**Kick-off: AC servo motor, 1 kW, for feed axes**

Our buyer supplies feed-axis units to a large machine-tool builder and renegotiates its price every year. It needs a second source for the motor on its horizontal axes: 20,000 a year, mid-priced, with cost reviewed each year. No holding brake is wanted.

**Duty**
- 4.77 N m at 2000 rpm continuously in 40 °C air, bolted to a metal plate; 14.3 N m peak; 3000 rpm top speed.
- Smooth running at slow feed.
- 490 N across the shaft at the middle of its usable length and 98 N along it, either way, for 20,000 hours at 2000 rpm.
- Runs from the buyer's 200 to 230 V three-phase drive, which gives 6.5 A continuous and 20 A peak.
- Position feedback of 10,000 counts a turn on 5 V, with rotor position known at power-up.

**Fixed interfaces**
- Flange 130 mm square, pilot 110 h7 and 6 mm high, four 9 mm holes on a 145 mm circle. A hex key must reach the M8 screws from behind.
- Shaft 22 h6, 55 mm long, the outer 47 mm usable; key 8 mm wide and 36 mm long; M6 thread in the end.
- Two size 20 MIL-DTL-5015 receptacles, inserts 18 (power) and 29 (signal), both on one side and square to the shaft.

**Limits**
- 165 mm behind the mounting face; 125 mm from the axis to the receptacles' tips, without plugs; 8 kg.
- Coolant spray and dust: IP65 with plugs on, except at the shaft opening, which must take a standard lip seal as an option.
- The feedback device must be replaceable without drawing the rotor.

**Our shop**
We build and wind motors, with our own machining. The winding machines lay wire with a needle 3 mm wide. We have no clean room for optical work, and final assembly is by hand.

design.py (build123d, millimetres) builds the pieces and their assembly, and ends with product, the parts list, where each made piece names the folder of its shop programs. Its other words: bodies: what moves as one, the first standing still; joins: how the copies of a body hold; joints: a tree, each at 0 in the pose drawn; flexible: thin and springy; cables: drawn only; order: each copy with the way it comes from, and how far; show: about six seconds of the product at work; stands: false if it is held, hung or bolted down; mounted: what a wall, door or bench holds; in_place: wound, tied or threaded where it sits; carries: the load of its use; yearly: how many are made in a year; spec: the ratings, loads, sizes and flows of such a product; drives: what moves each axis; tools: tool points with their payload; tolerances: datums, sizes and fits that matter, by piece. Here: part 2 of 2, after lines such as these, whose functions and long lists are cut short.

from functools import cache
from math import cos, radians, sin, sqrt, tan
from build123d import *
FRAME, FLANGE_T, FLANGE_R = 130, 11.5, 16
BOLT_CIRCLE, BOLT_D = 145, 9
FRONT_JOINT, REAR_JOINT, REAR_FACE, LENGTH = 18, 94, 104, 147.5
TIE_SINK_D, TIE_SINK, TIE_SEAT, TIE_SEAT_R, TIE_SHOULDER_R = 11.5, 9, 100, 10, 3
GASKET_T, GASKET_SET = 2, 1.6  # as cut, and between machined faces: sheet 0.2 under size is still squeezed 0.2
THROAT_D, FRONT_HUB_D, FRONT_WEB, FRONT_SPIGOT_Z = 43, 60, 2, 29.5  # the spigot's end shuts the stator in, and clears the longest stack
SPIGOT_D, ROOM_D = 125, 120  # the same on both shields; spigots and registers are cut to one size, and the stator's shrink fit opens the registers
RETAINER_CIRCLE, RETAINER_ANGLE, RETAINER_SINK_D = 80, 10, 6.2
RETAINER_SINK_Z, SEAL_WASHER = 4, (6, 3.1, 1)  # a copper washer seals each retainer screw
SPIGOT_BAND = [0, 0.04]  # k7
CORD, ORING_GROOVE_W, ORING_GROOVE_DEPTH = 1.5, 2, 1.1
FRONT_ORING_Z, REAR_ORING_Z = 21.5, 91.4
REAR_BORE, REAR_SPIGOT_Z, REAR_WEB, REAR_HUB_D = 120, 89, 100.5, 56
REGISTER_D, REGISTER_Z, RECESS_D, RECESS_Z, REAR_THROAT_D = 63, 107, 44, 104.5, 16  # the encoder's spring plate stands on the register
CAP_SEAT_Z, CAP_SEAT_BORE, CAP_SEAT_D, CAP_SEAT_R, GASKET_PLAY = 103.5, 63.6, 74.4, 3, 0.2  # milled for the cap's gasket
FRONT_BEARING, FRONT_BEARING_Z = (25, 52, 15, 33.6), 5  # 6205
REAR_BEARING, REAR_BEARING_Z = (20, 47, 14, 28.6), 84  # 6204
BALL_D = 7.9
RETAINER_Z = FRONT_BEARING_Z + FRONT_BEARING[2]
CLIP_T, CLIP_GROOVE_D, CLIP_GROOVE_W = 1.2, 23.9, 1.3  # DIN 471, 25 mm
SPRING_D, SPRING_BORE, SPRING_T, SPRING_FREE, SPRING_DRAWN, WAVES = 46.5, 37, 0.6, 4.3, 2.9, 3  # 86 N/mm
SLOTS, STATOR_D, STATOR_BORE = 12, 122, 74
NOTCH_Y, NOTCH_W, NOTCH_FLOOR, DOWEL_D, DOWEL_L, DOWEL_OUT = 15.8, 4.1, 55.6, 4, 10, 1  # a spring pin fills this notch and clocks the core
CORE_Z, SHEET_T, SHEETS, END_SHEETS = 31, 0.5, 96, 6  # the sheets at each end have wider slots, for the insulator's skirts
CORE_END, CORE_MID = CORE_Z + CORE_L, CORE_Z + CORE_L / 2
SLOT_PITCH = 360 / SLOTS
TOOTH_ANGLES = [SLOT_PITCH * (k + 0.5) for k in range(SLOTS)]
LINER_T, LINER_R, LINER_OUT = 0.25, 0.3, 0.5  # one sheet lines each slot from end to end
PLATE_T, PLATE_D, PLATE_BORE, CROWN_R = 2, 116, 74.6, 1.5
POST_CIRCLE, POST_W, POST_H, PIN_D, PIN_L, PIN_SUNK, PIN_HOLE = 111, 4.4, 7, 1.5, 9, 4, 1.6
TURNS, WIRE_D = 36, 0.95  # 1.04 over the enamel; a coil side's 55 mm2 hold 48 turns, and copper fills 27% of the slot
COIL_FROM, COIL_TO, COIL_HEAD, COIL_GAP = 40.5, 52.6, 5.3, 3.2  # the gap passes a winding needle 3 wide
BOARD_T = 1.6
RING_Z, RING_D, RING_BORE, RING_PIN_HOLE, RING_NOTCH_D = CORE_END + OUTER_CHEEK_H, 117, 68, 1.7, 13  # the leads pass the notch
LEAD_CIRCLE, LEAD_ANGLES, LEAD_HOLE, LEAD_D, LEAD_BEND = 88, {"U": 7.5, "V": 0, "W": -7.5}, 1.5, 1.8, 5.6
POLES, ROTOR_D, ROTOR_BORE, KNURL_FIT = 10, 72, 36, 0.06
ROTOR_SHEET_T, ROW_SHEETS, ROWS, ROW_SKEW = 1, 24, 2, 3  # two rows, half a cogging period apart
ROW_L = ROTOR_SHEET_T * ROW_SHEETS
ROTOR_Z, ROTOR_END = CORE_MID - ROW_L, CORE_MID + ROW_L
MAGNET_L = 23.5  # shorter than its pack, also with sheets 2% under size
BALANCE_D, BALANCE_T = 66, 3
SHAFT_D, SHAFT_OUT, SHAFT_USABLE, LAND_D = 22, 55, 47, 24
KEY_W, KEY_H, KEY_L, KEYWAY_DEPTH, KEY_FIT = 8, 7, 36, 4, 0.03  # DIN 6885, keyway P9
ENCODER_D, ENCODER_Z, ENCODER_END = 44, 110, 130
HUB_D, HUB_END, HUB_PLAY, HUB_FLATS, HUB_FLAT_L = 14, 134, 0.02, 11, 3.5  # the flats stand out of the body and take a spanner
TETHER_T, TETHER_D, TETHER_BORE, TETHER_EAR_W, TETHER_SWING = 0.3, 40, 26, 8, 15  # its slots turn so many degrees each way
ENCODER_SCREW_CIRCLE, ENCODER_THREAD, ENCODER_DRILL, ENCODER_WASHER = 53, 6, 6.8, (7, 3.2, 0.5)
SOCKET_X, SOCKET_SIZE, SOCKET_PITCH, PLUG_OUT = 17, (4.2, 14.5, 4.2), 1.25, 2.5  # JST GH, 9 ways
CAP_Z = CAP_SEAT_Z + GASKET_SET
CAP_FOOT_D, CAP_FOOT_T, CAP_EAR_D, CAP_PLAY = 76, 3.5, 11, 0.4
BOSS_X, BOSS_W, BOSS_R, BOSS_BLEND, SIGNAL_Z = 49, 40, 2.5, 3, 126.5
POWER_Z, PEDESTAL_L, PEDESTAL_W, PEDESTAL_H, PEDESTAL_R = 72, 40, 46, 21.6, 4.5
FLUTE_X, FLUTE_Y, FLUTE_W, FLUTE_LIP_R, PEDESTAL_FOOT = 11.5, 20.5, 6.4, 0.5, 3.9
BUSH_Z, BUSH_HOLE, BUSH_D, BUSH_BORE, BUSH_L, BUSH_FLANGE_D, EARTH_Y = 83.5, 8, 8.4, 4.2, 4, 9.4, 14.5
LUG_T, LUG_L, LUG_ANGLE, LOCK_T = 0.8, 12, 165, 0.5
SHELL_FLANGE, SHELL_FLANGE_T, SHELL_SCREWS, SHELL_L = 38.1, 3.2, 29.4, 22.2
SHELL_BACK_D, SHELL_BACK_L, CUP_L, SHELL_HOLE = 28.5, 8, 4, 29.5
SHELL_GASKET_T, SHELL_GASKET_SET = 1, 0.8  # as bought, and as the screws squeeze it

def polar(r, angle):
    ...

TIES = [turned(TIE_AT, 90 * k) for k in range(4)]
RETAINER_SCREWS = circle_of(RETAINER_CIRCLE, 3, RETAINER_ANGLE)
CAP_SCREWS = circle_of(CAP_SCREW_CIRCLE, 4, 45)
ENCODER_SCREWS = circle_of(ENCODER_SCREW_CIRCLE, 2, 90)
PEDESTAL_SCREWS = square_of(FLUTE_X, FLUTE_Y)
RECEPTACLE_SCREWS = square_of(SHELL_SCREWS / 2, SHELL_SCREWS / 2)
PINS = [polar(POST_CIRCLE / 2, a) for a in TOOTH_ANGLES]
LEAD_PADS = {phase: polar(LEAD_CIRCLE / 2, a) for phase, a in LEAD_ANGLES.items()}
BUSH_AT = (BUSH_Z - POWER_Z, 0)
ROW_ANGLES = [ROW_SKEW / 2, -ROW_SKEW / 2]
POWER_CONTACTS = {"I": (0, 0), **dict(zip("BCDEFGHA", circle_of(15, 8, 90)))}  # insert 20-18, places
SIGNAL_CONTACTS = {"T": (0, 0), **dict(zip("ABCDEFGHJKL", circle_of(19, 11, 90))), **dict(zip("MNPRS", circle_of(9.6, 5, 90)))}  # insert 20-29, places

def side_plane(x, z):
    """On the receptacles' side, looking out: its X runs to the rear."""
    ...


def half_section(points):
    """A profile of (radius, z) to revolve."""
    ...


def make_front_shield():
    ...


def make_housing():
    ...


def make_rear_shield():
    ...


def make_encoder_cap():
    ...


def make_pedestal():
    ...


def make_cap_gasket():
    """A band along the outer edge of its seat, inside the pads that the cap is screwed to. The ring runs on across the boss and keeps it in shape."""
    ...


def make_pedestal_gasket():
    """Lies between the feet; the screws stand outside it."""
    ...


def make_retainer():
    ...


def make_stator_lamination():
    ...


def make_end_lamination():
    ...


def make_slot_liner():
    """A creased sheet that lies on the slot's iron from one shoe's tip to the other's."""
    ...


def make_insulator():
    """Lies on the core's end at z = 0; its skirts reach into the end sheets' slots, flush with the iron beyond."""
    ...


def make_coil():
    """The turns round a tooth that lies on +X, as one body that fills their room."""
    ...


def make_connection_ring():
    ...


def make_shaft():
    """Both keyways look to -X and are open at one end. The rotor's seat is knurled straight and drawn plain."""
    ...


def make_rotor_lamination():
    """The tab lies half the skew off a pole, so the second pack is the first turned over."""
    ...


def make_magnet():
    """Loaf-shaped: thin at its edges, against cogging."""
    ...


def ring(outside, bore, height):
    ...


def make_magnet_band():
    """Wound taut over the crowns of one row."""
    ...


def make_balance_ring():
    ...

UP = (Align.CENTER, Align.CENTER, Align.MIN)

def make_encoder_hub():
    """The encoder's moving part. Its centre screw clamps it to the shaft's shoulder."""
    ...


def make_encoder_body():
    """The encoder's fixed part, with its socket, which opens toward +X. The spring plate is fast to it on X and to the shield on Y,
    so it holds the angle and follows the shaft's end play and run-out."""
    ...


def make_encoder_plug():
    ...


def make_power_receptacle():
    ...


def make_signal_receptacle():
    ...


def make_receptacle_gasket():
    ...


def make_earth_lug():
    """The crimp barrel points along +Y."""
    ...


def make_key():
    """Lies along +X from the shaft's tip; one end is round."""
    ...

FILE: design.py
def bearing_rings(size):
    """The inner ring with the row of balls as one body, and the outer ring with its seals."""
    bore, outside, width, land = size
    race = Pos(0, 0, width / 2)
    with BuildPart() as inner:
        add(ring(land, bore, width))
        with Locations(race):
            Torus((bore + outside) / 4, BALL_D / 2)
    with BuildPart() as outer:
        add(ring(outside, land + 0.6, width))
        chamfer(outer.edges().filter_by(GeomType.CIRCLE).group_by(SortBy.RADIUS)[-1], 0.3)
        with Locations(race):
            Torus((bore + outside) / 4, BALL_D / 2 + 0.03, mode=Mode.SUBTRACT)
    return inner.part, outer.part


def make_circlip():
    with BuildPart() as part:
        with BuildSketch():
            with Locations((-0.7, 0)):
                Circle(CLIP_GROOVE_D / 2 + 2.3)
            with Locations((CLIP_GROOVE_D / 2 + 1.9, 3), (CLIP_GROOVE_D / 2 + 1.9, -3)):
                Circle(2.2)
                Circle(1, mode=Mode.SUBTRACT)
            Circle(CLIP_GROOVE_D / 2, mode=Mode.SUBTRACT)
            Rectangle(CLIP_GROOVE_D, 2, align=(Align.MIN, Align.CENTER), mode=Mode.SUBTRACT)
        extrude(amount=CLIP_T)
    return part.part


def make_wave_spring():
    """Its room of 2.5 squeezes it from 4.3 to give 155 N; it is drawn 0.2 into each seat."""
    rise, count = (SPRING_DRAWN - SPRING_T) / 2, 12 * WAVES
    rims = [Edge.make_spline([Vector(*polar(d / 2, 360 * k / count), rise * (1 - cos(radians(360 * k * WAVES / count)))) for k in range(count)], periodic=True) for d in (SPRING_BORE, SPRING_D)]
    with BuildPart() as part:
        add(Solid.extrude(Face.make_surface_from_curves(*rims), (0, 0, SPRING_T)))
    return part.part


def make_oring():
    with BuildPart() as part:
        Torus((SPIGOT_D - CORD) / 2, CORD / 2)
    return part.part


def socket_screw(d, length):
    """ISO 4762."""
    head, key = {3: (5.5, 2.5), 4: (7, 3), 6: (10, 5)}[d]
    with BuildPart() as part:
        revolve(half_section([(0, -length), (0.38 * d, -length), (d / 2, 0.12 * d - length), (d / 2, 0), (head / 2, 0), (head / 2, 0.9 * d), (head / 2 - 0.1 * d, d), (0, d)]), Axis.Z)
        with BuildSketch(Plane.XY.offset(d)):
            RegularPolygon(key / 2, 6, major_radius=False)
        extrude(amount=-0.55 * d, mode=Mode.SUBTRACT)
    return part.part


def pan_screw(d, length):
    """ISO 7045."""
    head, high = {3: (5.6, 2.4), 4: (8, 3.1)}[d]
    with BuildPart() as part:
        revolve(half_section([(0, -length), (0.38 * d, -length), (d / 2, 0.12 * d - length), (d / 2, 0), (head / 2, 0), (head / 2, high, 0.55 * high), (0, high)]), Axis.Z)
        with BuildSketch(Plane.XY.offset(high)):
            Rectangle(0.9 * d, 0.22 * d)
            Rectangle(0.22 * d, 0.9 * d)
        extrude(amount=-0.55 * high, mode=Mode.SUBTRACT)
    return part.part


WASHER_T = 1.6  # DIN 7980, M6


def make_spring_washer():
    with BuildPart() as part:
        add(ring(9.9, 6.1, WASHER_T))
        Box(6, 0.4, WASHER_T, align=(Align.MIN, Align.CENTER, Align.MIN), mode=Mode.SUBTRACT)
    return part.part


def make_stator_pin():
    """ISO 8750, 4.3 across when free; drawn as fitted and without its coils."""
    with BuildPart() as part:
        add(ring(DOWEL_D + 0.06, DOWEL_D - 1.5, DOWEL_L))
        chamfer(part.edges().filter_by(GeomType.CIRCLE).group_by(SortBy.RADIUS)[-1], 0.3)
    return part.part


def make_lead_bush():
    """Its flange lies on z = 0; squeezed in its hole, it grips the three leads."""
    r, bore, flange = BUSH_D / 2, BUSH_BORE / 2, BUSH_FLANGE_D / 2
    with BuildPart() as part:
        revolve(half_section([(bore, 1), (flange, 1), (flange, 0), (r, 0), (r, 0.6 - BUSH_L), (r - 0.4, -BUSH_L), (bore, -BUSH_L)]), Axis.Z)
    return part.part


def make_terminal_pin():
    with BuildPart() as part:
        Cylinder(PIN_D / 2, PIN_L, align=UP)
        chamfer(part.edges().filter_by(GeomType.CIRCLE), 0.3)
    return part.part


# ---------------------------------------------------------------- assembly

MOTOR = Location((0, 0, FRAME / 2), (-90, 0, 0))
PEDESTAL = MOTOR * side_plane(FRAME / 2 + GASKET_SET, POWER_Z).location
POWER = PEDESTAL * Pos(0, 0, PEDESTAL_H + SHELL_GASKET_SET)
SIGNAL = MOTOR * side_plane(BOSS_X + SHELL_GASKET_SET, SIGNAL_Z).location
EARTH = PEDESTAL * Location((0, EARTH_Y, -GASKET_SET), (0, 0, LUG_ANGLE))
SOCKET = MOTOR * Pos(SOCKET_X, 0, ENCODER_END)
SQUEEZE = (GASKET_T - GASKET_SET) / 2
ROW_Z = [ROTOR_Z + row * ROW_L + (ROW_L - MAGNET_L) / 2 for row in range(ROWS)]


def at(z, angle=0, place=(0, 0)):
    return MOTOR * Location((*place, z), (0, 0, angle))


def from_front(z, place=(0, 0)):
    return MOTOR * Location((*place, z), (180, 0, 0))


if __name__ == "__main__":
    stator_lamination, rotor_lamination, insulator, coil, magnet = make_stator_lamination(), make_rotor_lamination(), make_insulator(), make_coil(), make_magnet()
    end_lamination, slot_liner, oring, sealing_washer, encoder_washer = make_end_lamination(), make_slot_liner(), make_oring(), ring(*SEAL_WASHER), ring(*ENCODER_WASHER)
    magnet_band, balance_ring, terminal_pin, spring_washer, receptacle_gasket = make_magnet_band(), make_balance_ring(), make_terminal_pin(), make_spring_washer(), make_receptacle_gasket()
    (front_inner, front_outer), (rear_inner, rear_outer) = bearing_rings(FRONT_BEARING), bearing_rings(REAR_BEARING)
    m6x20, m4x10, m3x20, m3x10, m3x6, pan_m3x8 = socket_screw(6, 20), socket_screw(4, 10), socket_screw(3, 20), socket_screw(3, 10), socket_screw(3, 6), pan_screw(3, 8)
    assembly = Compound(children=[
        at(0) * make_housing(),  # Housing-1
        at(0) * make_front_shield(),  # Front shield-1
        at(0) * make_rear_shield(),  # Rear shield-1
        at(0) * make_encoder_cap(),  # Encoder cap-1
        PEDESTAL * make_pedestal(),  # Pedestal-1
        *[at(CORE_Z + k * SHEET_T) * stator_lamination for k in range(END_SHEETS, SHEETS - END_SHEETS)],  # Stator lamination
        *[at(z + k * SHEET_T) * end_lamination for z in (CORE_Z, CORE_END - END_SHEETS * SHEET_T) for k in range(END_SHEETS)],  # End lamination
        *[at(CORE_Z - LINER_OUT, k * SLOT_PITCH) * slot_liner for k in range(SLOTS)],  # Slot liner
        from_front(CORE_Z) * insulator,  # Insulator-1
        at(CORE_END) * insulator,  # Insulator-2
        *[at(CORE_MID, a) * coil for a in TOOTH_ANGLES],  # Coil
        *[at(CORE_END + POST_H - PIN_SUNK, 0, p) * terminal_pin for p in PINS],  # Terminal pin
        at(RING_Z) * make_connection_ring(),  # Connection ring-1
        PEDESTAL * Pos(0, -NOTCH_Y, DOWEL_OUT - DOWEL_L - GASKET_SET) * make_stator_pin(),  # Stator pin-1
        PEDESTAL * Pos(*BUSH_AT, -GASKET_SET) * make_lead_bush(),  # Lead bush-1
        at(0) * make_shaft(),  # Shaft-1
        MOTOR * Plane((KEYWAY_DEPTH - SHAFT_D / 2, 0, -SHAFT_OUT), x_dir=(0, 0, 1), z_dir=(-1, 0, 0)).location * make_key(),  # Key-1
        *[at(ROTOR_Z + k * ROTOR_SHEET_T, ROW_ANGLES[0]) * rotor_lamination for k in range(ROW_SHEETS)],  # Rotor lamination
        *[at(CORE_MID + (k + 1) * ROTOR_SHEET_T, ROW_ANGLES[1]) * Rot(180, 0, 0) * rotor_lamination for k in range(ROW_SHEETS)],  # Rotor lamination
        *[at(z, 360 * k / POLES + angle) * magnet for z, angle in zip(ROW_Z, ROW_ANGLES) for k in range(POLES)],  # Magnet
        *[at(z, angle) * magnet_band for z, angle in zip(ROW_Z, ROW_ANGLES)],  # Magnet band
        *[at(z) * balance_ring for z in (ROTOR_Z - BALANCE_T, ROTOR_END)],  # Balance ring
        at(FRONT_BEARING_Z) * front_inner,  # Front bearing inner-1
        at(FRONT_BEARING_Z) * front_outer,  # Front bearing outer-1
        at(REAR_BEARING_Z) * rear_inner,  # Rear bearing inner-1
        at(REAR_BEARING_Z) * rear_outer,  # Rear bearing outer-1
        at(FRONT_BEARING_Z - CLIP_T) * make_circlip(),  # Circlip-1
        at(RETAINER_Z, RETAINER_ANGLE) * make_retainer(),  # Retainer-1
        *[from_front(RETAINER_SINK_Z, p) * sealing_washer for p in RETAINER_SCREWS],  # Sealing washer
        *[from_front(RETAINER_SINK_Z - SEAL_WASHER[2], p) * m3x20 for p in RETAINER_SCREWS],  # Retainer screw
        at((REAR_BEARING_Z + REAR_BEARING[2] + REAR_WEB - SPRING_DRAWN) / 2) * make_wave_spring(),  # Wave spring-1
        *[at(z) * oring for z in (FRONT_ORING_Z, REAR_ORING_Z)],  # O-ring
        *[from_front(TIE_SINK, p) * spring_washer for p in TIES],  # Spring washer
        *[at(TIE_SEAT, 0, p) * spring_washer for p in TIES],  # Spring washer
        *[from_front(TIE_SINK - WASHER_T, p) * m6x20 for p in TIES],  # Shield screw
        *[at(TIE_SEAT + WASHER_T, 0, p) * m6x20 for p in TIES],  # Shield screw
        at(0) * make_encoder_body(),  # Encoder body-1
        at(0) * make_encoder_hub(),  # Encoder hub-1
        at(HUB_END) * m3x20,  # Hub screw-1
        *[at(REGISTER_Z + TETHER_T, 0, p) * encoder_washer for p in ENCODER_SCREWS],  # Encoder washer
        *[at(REGISTER_Z + TETHER_T + ENCODER_WASHER[2], 0, p) * m3x6 for p in ENCODER_SCREWS],  # Encoder screw
        SOCKET * make_encoder_plug(),  # Encoder plug-1
        at(CAP_SEAT_Z - SQUEEZE) * make_cap_gasket(),  # Cap gasket-1
        *[at(CAP_Z + CAP_FOOT_T, 0, p) * m4x10 for p in CAP_SCREWS],  # Cap screw
        PEDESTAL * Pos(0, 0, -GASKET_SET - SQUEEZE) * make_pedestal_gasket(),  # Pedestal gasket-1
        *[PEDESTAL * Pos(*p, PEDESTAL_FOOT) * m3x10 for p in PEDESTAL_SCREWS],  # Pedestal screw
        EARTH * make_earth_lug(),  # Earth lug-1
        EARTH * Pos(0, 0, LUG_T) * ring(8, 4.3, LOCK_T),  # Lock washer-1
        EARTH * Pos(0, 0, LUG_T + LOCK_T) * pan_screw(4, 6),  # Earth screw-1
        *[place * Pos(0, 0, -(SHELL_GASKET_T + SHELL_GASKET_SET) / 2) * receptacle_gasket for place in (POWER, SIGNAL)],  # Receptacle gasket
        POWER * make_power_receptacle(),  # Power receptacle-1
        SIGNAL * make_signal_receptacle(),  # Signal receptacle-1
        *[place * Pos(*p, SHELL_FLANGE_T) * pan_m3x8 for place in (POWER, SIGNAL) for p in RECEPTACLE_SCREWS],  # Receptacle screw
    ])


# ---------------------------------------------------------------- product


def copies(name, last, first=1):
    return [f"{name}-{k}" for k in range(first, last + 1)]


def point(place, x=0, y=0, z=0):
    return [round(v, 3) for v in (place * Pos(x, y, z)).position]


def way(place, x=0, y=0, z=0):
    return [round(v, 4) for v in ((place * Pos(x, y, z)).position - place.position).normalized()]


def lead(d, finish, *through):
    """A wire on the frame; each of its points is (place, (x, y, z), direction)."""
    return {"d": d, "finish": finish, "through": [["frame", point(place, *p), way(place, *w)] for place, p, w in through]}


def phase_lead(phase, contact, colour, y, z):
    """Up from the ring's rear face, over and down through its notch, and out through the bush, where it lies y and z off the middle."""
    (x0, y0), top, down = LEAD_PADS[phase], RING_Z + BOARD_T, LEAD_CIRCLE / 2 + 2 * LEAD_BEND
    return lead(LEAD_D, f"{colour} plastic", (MOTOR, (x0, y0, top), (0, 0, 1)), (MOTOR, ((x0 + down) / 2, y0 / 2 + y, top + LEAD_BEND), (down - x0, 2 * y - y0, 0)), (MOTOR, (down, 2 * y, top), (0, 0, -1)),
                (MOTOR, (FRAME / 2 - BUSH_L, y, BUSH_Z + z), (1, 0, 0)), (MOTOR, (FRAME / 2 + 1, y, BUSH_Z + z), (1, 0, 0)), (POWER, (*POWER_CONTACTS[contact], CUP_END), (0, 0, 1)))


# The power leads have 40 mm of slack, so that their receptacle lifts off for soldering. The harness is 55 long from plug to cups: it is plugged
#   in with the cap stood beside the encoder, and its slack cannot reach the turning hub. All are drawn taut
CUP_END = -SHELL_BACK_L - CUP_L
PHASE_LEADS = [phase_lead("U", "F", "red", 0.95, 0.55), phase_lead("V", "I", "white", 0, -1.1), phase_lead("W", "B", "black", -0.95, 0.55)]
EARTH_LEAD = lead(LEAD_D, "green plastic", (EARTH, (0, LUG_L, 1.9), (0, 1, 0)), (POWER, (*POWER_CONTACTS["E"], CUP_END), (0, 0, 1)))  # green and yellow
COIL_TOP = CORE_END + PLATE_T + COIL_HEAD
COIL_ENDS = [lead(WIRE_D, "copper", (at(0, a), (COIL_TO - 1, 0, COIL_TOP), (1, 0, 0.3)), (at(0, a), ((POST_CIRCLE - PIN_D) / 2, 0, CORE_END + POST_H + 0.8), (1, 0, 0.3))) for a in TOOTH_ANGLES]
CROSSOVERS = [lead(WIRE_D, "copper", (at(0, a + SLOT_PITCH / 2), (46, -COIL_GAP / 2, CORE_END), (0, 1, 0)), (at(0, a + SLOT_PITCH / 2), (46, COIL_GAP / 2, CORE_END), (0, 1, 0))) for a in TOOTH_ANGLES[::2]]
HARNESS = {"A": "black", "B": "grey", "L": "green", "C": "white", "D": "yellow", "S": "brown", "R": "blue", "F": "orange", "G": "red"}  # contact and colour, in the plug's order
SIGNAL_WIRES = [lead(0.9, f"{colour} plastic", (SOCKET, (SOCKET_SIZE[0] / 2 + PLUG_OUT, (k - 4) * SOCKET_PITCH, SOCKET_SIZE[2] / 2), (1, 0, 0)), (SIGNAL, (*SIGNAL_CONTACTS[contact], CUP_END), (0, 0, 1)))
                for k, (contact, colour) in enumerate(HARNESS.items())]

STATOR_SHEETS = [*copies("End lamination", END_SHEETS), *copies("Stator lamination", SHEETS - 2 * END_SHEETS), *copies("End lamination", 2 * END_SHEETS, END_SHEETS + 1)]
ROTOR_SHEETS, LINERS = copies("Rotor lamination", ROWS * ROW_SHEETS), copies("Slot liner", SLOTS)
PACKS = [ROTOR_SHEETS[:ROW_SHEETS], ROTOR_SHEETS[ROW_SHEETS:]]
COILS, TERMINALS, MAGNETS, BANDS = copies("Coil", SLOTS), copies("Terminal pin", SLOTS), copies("Magnet", ROWS * POLES), copies("Magnet band", ROWS)
FRONT, REAR, SIDE = [0, -1, 0], [0, 1, 0], [1, 0, 0]


def put(names, origin, travel):
    return {"put": [names] if isinstance(names, str) else names, "from": origin, "travel": travel}


def with_washers(screw, washer, numbers, tip):
    """Each screw takes its washer over its tip before it goes in."""
    return [{"group": f"{screw} {k}", "steps": [{"put": [f"{screw}-{k}"]}, put(f"{washer}-{k}", tip, 22)]} for k in numbers]


def stacked(sheets):
    """Stacked on a mandrel, bonded, and cured under a press."""
    return [{"put": sheets[:1]}, *[put(sheet, REAR, 3) for sheet in sheets[1:]]]


BLACK, STEEL_SCREW = "#1f2221 paint", "blackened steel"
ENCODER = ("hollow-shaft servo encoder 44 mm, bore 9, with its own bearings and a slotted spring plate: optical, 2500 lines with index, "
           "10-pole commutation, wire-saving line driver, 5 V 0.2 A, -20 to 105 C")
product = {
    "name": "AC servo motor, 130 mm frame, 1 kW",
    "yearly": 20000,
    "pieces": {
        "Housing": {"folder": "housing", "material": "aluminium 6063-T6", "finish": BLACK},
        "Front shield": {"folder": "front_shield", "material": "aluminium A380", "finish": BLACK},  # mounting face and pilot are masked and stay bright
        "Rear shield": {"folder": "rear_shield", "material": "aluminium A380", "finish": BLACK},
        "Encoder cap": {"folder": "encoder_cap", "material": "aluminium A380", "finish": BLACK},
        "Pedestal": {"folder": "pedestal", "material": "aluminium A380", "finish": BLACK},
        "Stator lamination": {"folder": "stator_lamination", "material": "electrical steel M400-50A", "finish": "grey steel"},
        "End lamination": {"folder": "end_lamination", "material": "electrical steel M400-50A", "finish": "grey steel"},
        "Rotor lamination": {"folder": "rotor_lamination", "material": "steel DC01", "finish": "grey steel"},
        "Insulator": {"folder": "insulator", "material": "PBT-GF30 V0", "finish": "black plastic"},
        "Connection ring": {"folder": "connection_ring", "material": "FR4", "finish": "green plastic"},
        "Shaft": {"folder": "shaft", "material": "steel C45", "finish": "polished steel"},
        "Balance ring": {"folder": "balance_ring", "material": "stainless steel 304", "finish": "stainless steel"},
        "Retainer": {"folder": "retainer", "material": "steel DC01", "finish": "zinc steel"},
        "Cap gasket": {"folder": "cap_gasket", "material": "rubber NBR", "finish": "black rubber"},
        "Pedestal gasket": {"folder": "pedestal_gasket", "material": "rubber NBR", "finish": "black rubber"},
        "Coil": {"bought": f"enamelled copper wire {WIRE_D} mm, grade 2: {TURNS} turns wound on the tooth and varnished", "material": "copper", "finish": "copper", "grams": 35},
        "Slot liner": {"bought": "slot liner of aramid and polyester laminate NMN 0.25, class F, cut 49 x 48 and creased", "material": "aramid paper", "finish": "#efe6c8 plastic", "grams": 0.7},
        "Terminal pin": {"bought": "tinned brass terminal pin 1.5 x 9", "material": "brass", "finish": "tin", "grams": 0.13},
        "Stator pin": {"bought": "coiled spring pin ISO 8750 4 x 10", "material": "spring steel", "finish": STEEL_SCREW, "grams": 0.6},
        "Lead bush": {"bought": "push-in rubber grommet for an 8 mm hole, bore 4.2", "material": "rubber NBR", "finish": "black rubber", "grams": 0.3},
        "Magnet": {"bought": "NdFeB N38SH loaf magnet 17 x 23.5 x 6.7, nickel plated", "material": "neodymium", "finish": "nickel", "grams": 16.2},
        "Magnet band": {"bought": "glass fibre and epoxy banding tape, wound 0.3 thick", "material": "glass fibre", "finish": "#d9c98a plastic", "grams": 2.8},
        "Key": {"bought": "parallel key DIN 6885 8 x 7 x 36, one end round", "material": "steel C45", "finish": "polished steel", "grams": 15},
        "Front bearing inner": {"bought": "sealed ball bearing 6205-2RS C3, 25 x 52 x 15", "material": "bearing steel 100Cr6", "finish": "polished steel", "grams": 60},
        "Front bearing outer": {"bought": "sealed ball bearing 6205-2RS C3, 25 x 52 x 15", "material": "bearing steel 100Cr6", "finish": "polished steel", "grams": 70},
        "Rear bearing inner": {"bought": "sealed ball bearing 6204-2RS, 20 x 47 x 14", "material": "bearing steel 100Cr6", "finish": "polished steel", "grams": 48},
        "Rear bearing outer": {"bought": "sealed ball bearing 6204-2RS, 20 x 47 x 14", "material": "bearing steel 100Cr6", "finish": "polished steel", "grams": 60},
        "Circlip": {"bought": "circlip DIN 471 25 x 1.2", "material": "spring steel", "finish": STEEL_SCREW, "grams": 1.9, "flexible": True},
        "Wave spring": {"bought": f"wave spring washer for a 47 mm bearing, {SPRING_BORE} x {SPRING_D} x {SPRING_T}, {WAVES} waves, free height {SPRING_FREE}, 155 N at 2.5", "material": "spring steel", "finish": STEEL_SCREW, "grams": 2.9, "flexible": True},
        "O-ring": {"bought": "ORING 122x1.5", "material": "rubber NBR"},
        "Shield screw": {"bought": "ISO4762 M6x20", "finish": STEEL_SCREW},
        "Spring washer": {"bought": "spring washer DIN 7980 M6, captive on its screw", "material": "spring steel", "finish": STEEL_SCREW, "grams": 0.6},
        "Sealing washer": {"bought": "soft copper sealing washer 3 x 6 x 1", "material": "copper", "finish": "copper", "grams": 0.2},
        "Retainer screw": {"bought": "ISO4762 M3x20 with locking patch", "finish": STEEL_SCREW},
        "Encoder screw": {"bought": "ISO4762 M3x6 with locking patch", "finish": STEEL_SCREW},
        "Encoder washer": {"bought": "ISO7089 M3 captive on its screw", "finish": "zinc steel"},
        "Hub screw": {"bought": "ISO4762 M3x20 with locking patch", "finish": STEEL_SCREW},
        "Cap screw": {"bought": "ISO4762 M4x10 with locking patch", "finish": STEEL_SCREW},
        "Pedestal screw": {"bought": "ISO4762 M3x10 with locking patch", "finish": STEEL_SCREW},
        "Receptacle screw": {"bought": "ISO7045 M3x8 with locking patch", "finish": STEEL_SCREW},
        "Earth screw": {"bought": "ISO7045 M4x6", "finish": "zinc steel"},
        "Lock washer": {"bought": "serrated lock washer DIN 6798 M4, captive on its screw", "material": "spring steel", "finish": "zinc steel", "grams": 0.1},
        "Earth lug": {"bought": "crimp ring terminal M4, 1.5 mm2", "material": "copper", "finish": "tin", "grams": 0.7},
        "Encoder body": {"bought": ENCODER, "material": "aluminium", "finish": "aluminium", "grams": 85},
        "Encoder hub": {"bought": ENCODER, "material": "stainless steel", "finish": "stainless steel", "grams": 30},
        "Encoder plug": {"bought": "keyed plug JST GHR-09V-S, 9 ways, 1 A", "material": "PBT-GF30", "finish": "white plastic", "grams": 0.2},
        "Power receptacle": {"bought": "sealed receptacle MS3102A20-18P, 9 contacts, 500 V 23 A", "material": "aluminium", "finish": "#2c3833 paint", "grams": 42},
        "Signal receptacle": {"bought": "sealed receptacle MS3102A20-29P, 17 contacts, 13 A", "material": "aluminium", "finish": "#2c3833 paint", "grams": 42},
        "Receptacle gasket": {"bought": "flange gasket for a size 20 receptacle, NBR 1 mm", "material": "rubber NBR", "finish": "black rubber", "grams": 1},
    },
    "bodies": {
        "frame": ["Housing-1"],
        "rotor": ["Shaft-1", "Key-1", *ROTOR_SHEETS, *MAGNETS, *BANDS, *copies("Balance ring", 2), "Front bearing inner-1", "Rear bearing inner-1", "Circlip-1", "Encoder hub-1", "Hub screw-1"],
    },
    "joins": [
        *[[a, b, "glue"] for pack in (STATOR_SHEETS, *PACKS) for a, b in zip(pack, pack[1:])],  # dots of epoxy, laid as the sheets are stacked
        *[[sheet, "Housing-1", "press"] for sheet in STATOR_SHEETS],  # shrink fit
        ["Stator pin-1", "Housing-1", "press"],
        ["Lead bush-1", "Housing-1", "press"],
        *[[liner, STATOR_SHEETS[SHEETS // 2], "glue"] for liner in LINERS],  # the winding's varnish bonds each to all the sheets
        *[[coil, insulator, "tie"] for coil in COILS for insulator in copies("Insulator", 2)],  # wound round them and varnished
        *[[pin, "Insulator-2", "glue"] for pin in TERMINALS],
        *[[pin, "Connection ring-1", "solder"] for pin in TERMINALS],
        *[[piece, "Shaft-1", "press"] for piece in [*ROTOR_SHEETS, *copies("Balance ring", 2)]],  # over the knurl, against the collar; the sheets' tabs clock the packs
        *[[f"{end} bearing inner-1", "Shaft-1", "press"] for end in ("Front", "Rear")],
        ["Front bearing outer-1", "Front shield-1", "press"],
        ["Key-1", "Shaft-1", "press"],  # tight between the keyway's flanks only
        *[[magnet, ROTOR_SHEETS[k // POLES * ROW_SHEETS + ROW_SHEETS // 2], "glue"] for k, magnet in enumerate(MAGNETS)],  # each is bonded to all sheets of its row
        *[[BANDS[k // POLES], magnet, "glue"] for k, magnet in enumerate(MAGNETS)],  # cured on
        ["Circlip-1", "Shaft-1", "snap"],
        ["Encoder plug-1", "Encoder body-1", "press"],  # held by its latch
    ],
    "joints": [{"name": "shaft", "type": "hinge", "on": "frame", "moves": "rotor", "at": point(MOTOR), "axis": REAR}],
    # 144 turns a phase (0.48 ohm), 0.62 mWb a tooth and 0.96 for spread and skew give 32 mV/rpm and 0.91 N m/A, some 0.85 when hot:
    #   4.77 N m at 5.6 A, 14.3 N m at 16.8 A, and 165 V between phases at 3000 rpm
    "drives": [{"joint": "shaft", "by": ["Coil-1", "Magnet-1"], "rated": 4.77, "peak": 14.3, "speed": 18000, "brake": False}],  # "by" names one of the 12 coils and one of the 20 magnets
    "tools": [{"on": "Shaft-1", "at": point(MOTOR, z=SHAFT_USABLE / 2 - SHAFT_OUT), "payload_kg": 50}],
    # Power: three phases from the drive in its cabinet, 220 V, 5.6 A rated, 16.8 A peak. Power receptacle F, I, B -> red, white and black
    #   leads of 1 mm2 -> connection ring -> terminal pins -> four coils a phase, in star. Contact E -> green lead -> earth lug on the housing.
    # Encoder: 5 V from the drive, 0.2 A, on signal contacts S and R -> harness -> keyed plug -> encoder. A/B, C/D and F/G carry its
    #   A, B and Z to the drive's encoder input; L is the screen. At power-up the encoder sends its U, V and W on these three pairs first.
    # No brake, fan, fuse or stop button is in the motor: the drive limits its current, and the off button drops the contactor in front of the drive.
    "cables": [*PHASE_LEADS, EARTH_LEAD, *COIL_ENDS, *CROSSOVERS, *SIGNAL_WIRES],
    "order": [
        *with_washers("Retainer screw", "Sealing washer", (1, 2, 3), REAR),
        *with_washers("Shield screw", "Spring washer", (1, 2, 3, 4), REAR),
        *with_washers("Shield screw", "Spring washer", (5, 6, 7, 8), FRONT),
        *with_washers("Earth screw", "Lock washer", (1,), [-1, 0, 0]),
        *with_washers("Encoder screw", "Encoder washer", (1, 2), FRONT),
        {"group": "stator", "steps": [
            *stacked(STATOR_SHEETS),  # gauged to the core's length within one sheet, by adding or leaving out plain sheets
            put("Insulator-1", FRONT, 10),
            put("Insulator-2", REAR, 10),
            put(LINERS, REAR, 60),
            put(TERMINALS, REAR, 12),
            {"put": COILS, "in_place": "wound"},
            put("Connection ring-1", REAR, 10),  # with the three phase leads on its rear face
        ]},
        *[{"group": f"pack {k}", "steps": stacked(pack)} for k, pack in enumerate(PACKS, 1)],
        {"group": "rotor", "steps": [
            {"put": ["Shaft-1"]},
            *[put(piece, REAR, 100) for piece in ("Balance ring-1", "@pack 1", "@pack 2", "Balance ring-2")],
            *[put(magnet, way(at(0, 360 * k / POLES + ROW_ANGLES[k // POLES]), 1), 12) for k, magnet in enumerate(MAGNETS)],
            *[{"put": [band], "in_place": "wound"} for band in BANDS],
            put(["Rear bearing inner-1", "Rear bearing outer-1"], REAR, 40),
        ]},
        {"group": "front end", "steps": [
            {"put": ["Front shield-1"]},
            put(["Front bearing inner-1", "Front bearing outer-1"], REAR, 25),
            put("Retainer-1", REAR, 10),
            *[put(f"@Retainer screw {k}", FRONT, 35) for k in (1, 2, 3)],
            put("O-ring-1", REAR, 10),
            put("@rotor", REAR, 85),  # a sleeve backs the inner ring from the front
            put("Circlip-1", FRONT, 65),
        ]},
        {"group": "rear end", "steps": [
            {"put": ["Rear shield-1"]},
            put("Wave spring-1", FRONT, 20),
            put("O-ring-2", FRONT, 12),
        ]},
        {"group": "cap", "steps": [
            {"put": ["Encoder cap-1"]},
            put("Receptacle gasket-2", SIDE, 5),
            put("Signal receptacle-1", SIDE, 15),  # with its harness, which is soldered on the bench and ends in the plug
            put(copies("Receptacle screw", 8, 5), SIDE, 30),
        ]},
        {"put": ["Housing-1"]},
        put("@stator", FRONT, 75),  # the housing is at 150 C and 0.37 larger; the leads stand along the axis; a plunger in the pin's hole finds the notch
        put("Stator pin-1", SIDE, 12),
        put("Lead bush-1", SIDE, 8),  # over the leads, which are passed down the ring's notch and out, in sight from the open rear
        put("@front end", FRONT, 110),  # on a guide, against the magnets' pull
        *[put(f"@Shield screw {k}", FRONT, 35) for k in (1, 2, 3, 4)],
        put("@rear end", REAR, 40),
        *[put(f"@Shield screw {k}", REAR, 35) for k in (5, 6, 7, 8)],
        put("Earth lug-1", SIDE, 10),
        put("@Earth screw 1", SIDE, 12),
        put("Pedestal gasket-1", SIDE, 10),
        put("Pedestal-1", SIDE, 10),
        put(copies("Pedestal screw", 4), SIDE, 30),
        put("Receptacle gasket-1", SIDE, 5),
        put("Power receptacle-1", SIDE, 15),
        put(copies("Receptacle screw", 4), SIDE, 30),
        put(["Encoder body-1", "Encoder hub-1"], REAR, 16),

        *[put(f"@Encoder screw {k}", REAR, 32) for k in (1, 2)],
        put("Cap gasket-1", REAR, 38),  # before the harness ties the cap to the encoder
        put("Encoder plug-1", SIDE, 6),
        # Direct current in the winding holds the rotor. A spanner on the hub's flats turns the disc to its zero and holds it while
        #   the centre screw is tightened; the spring plate's slots trim what is left
        put("Hub screw-1", REAR, 25),
        put("@cap", REAR, 38),
        put(copies("Cap screw", 4), REAR, 52),
        put("Key-1", [-1, 0, 0], 8),
    ],
    "show": [
        {"move": {"shaft": 90}, "seconds": 0.7},
        {"move": {"shaft": 180}, "seconds": 0.7},
        {"move": {"shaft": 1260}, "seconds": 2.6, "steady": True},
        {"move": {"shaft": 0}, "seconds": 2},
    ],
    # The shields centre in the housing by a transition fit, H7/k7
    "tolerances": {
        "Housing": {"features": [{"at": [0, SPIGOT_D / 2, z], "size": "H7"} for z in (FRONT_ORING_Z, REAR_ORING_Z)]},
        "Front shield": {"features": [{"at": [0, SPIGOT_D / 2, z], "size": SPIGOT_BAND} for z in (FRONT_JOINT + 1, FRONT_SPIGOT_Z - 2)]},
        "Rear shield": {"features": [{"at": [0, SPIGOT_D / 2, z], "size": SPIGOT_BAND} for z in (REAR_SPIGOT_Z + 1, REAR_JOINT - 1)]},
    },
    "stands": False,
    "mounted": ["Front shield-1"],
    "carries": [{"on": ["Shaft-1"], "newtons": 490}],
    "spec": {
        "size": [None, LENGTH + SHAFT_OUT, FRAME],
        "grams": 7000,
        "mates": [["Front shield-1", f"PCD {BOLT_CIRCLE}"], ["Shaft-1", "M6"]],
        "volts": 220,
        "watts": 1000,
        "ip": 65,  # with the plugs on, and but for the shaft's opening, which has no lip seal in this version
        "loads": [
            {"on": "Shaft-1", "newtons": 490, "way": [0, 0, -1], "at": point(MOTOR, z=SHAFT_USABLE / 2 - SHAFT_OUT)},
            {"on": "Shaft-1", "newtons": 98, "way": REAR, "at": point(MOTOR, z=-SHAFT_OUT)},
            {"joint": "shaft", "newton_metres": 14.3},
        ],
    },
}
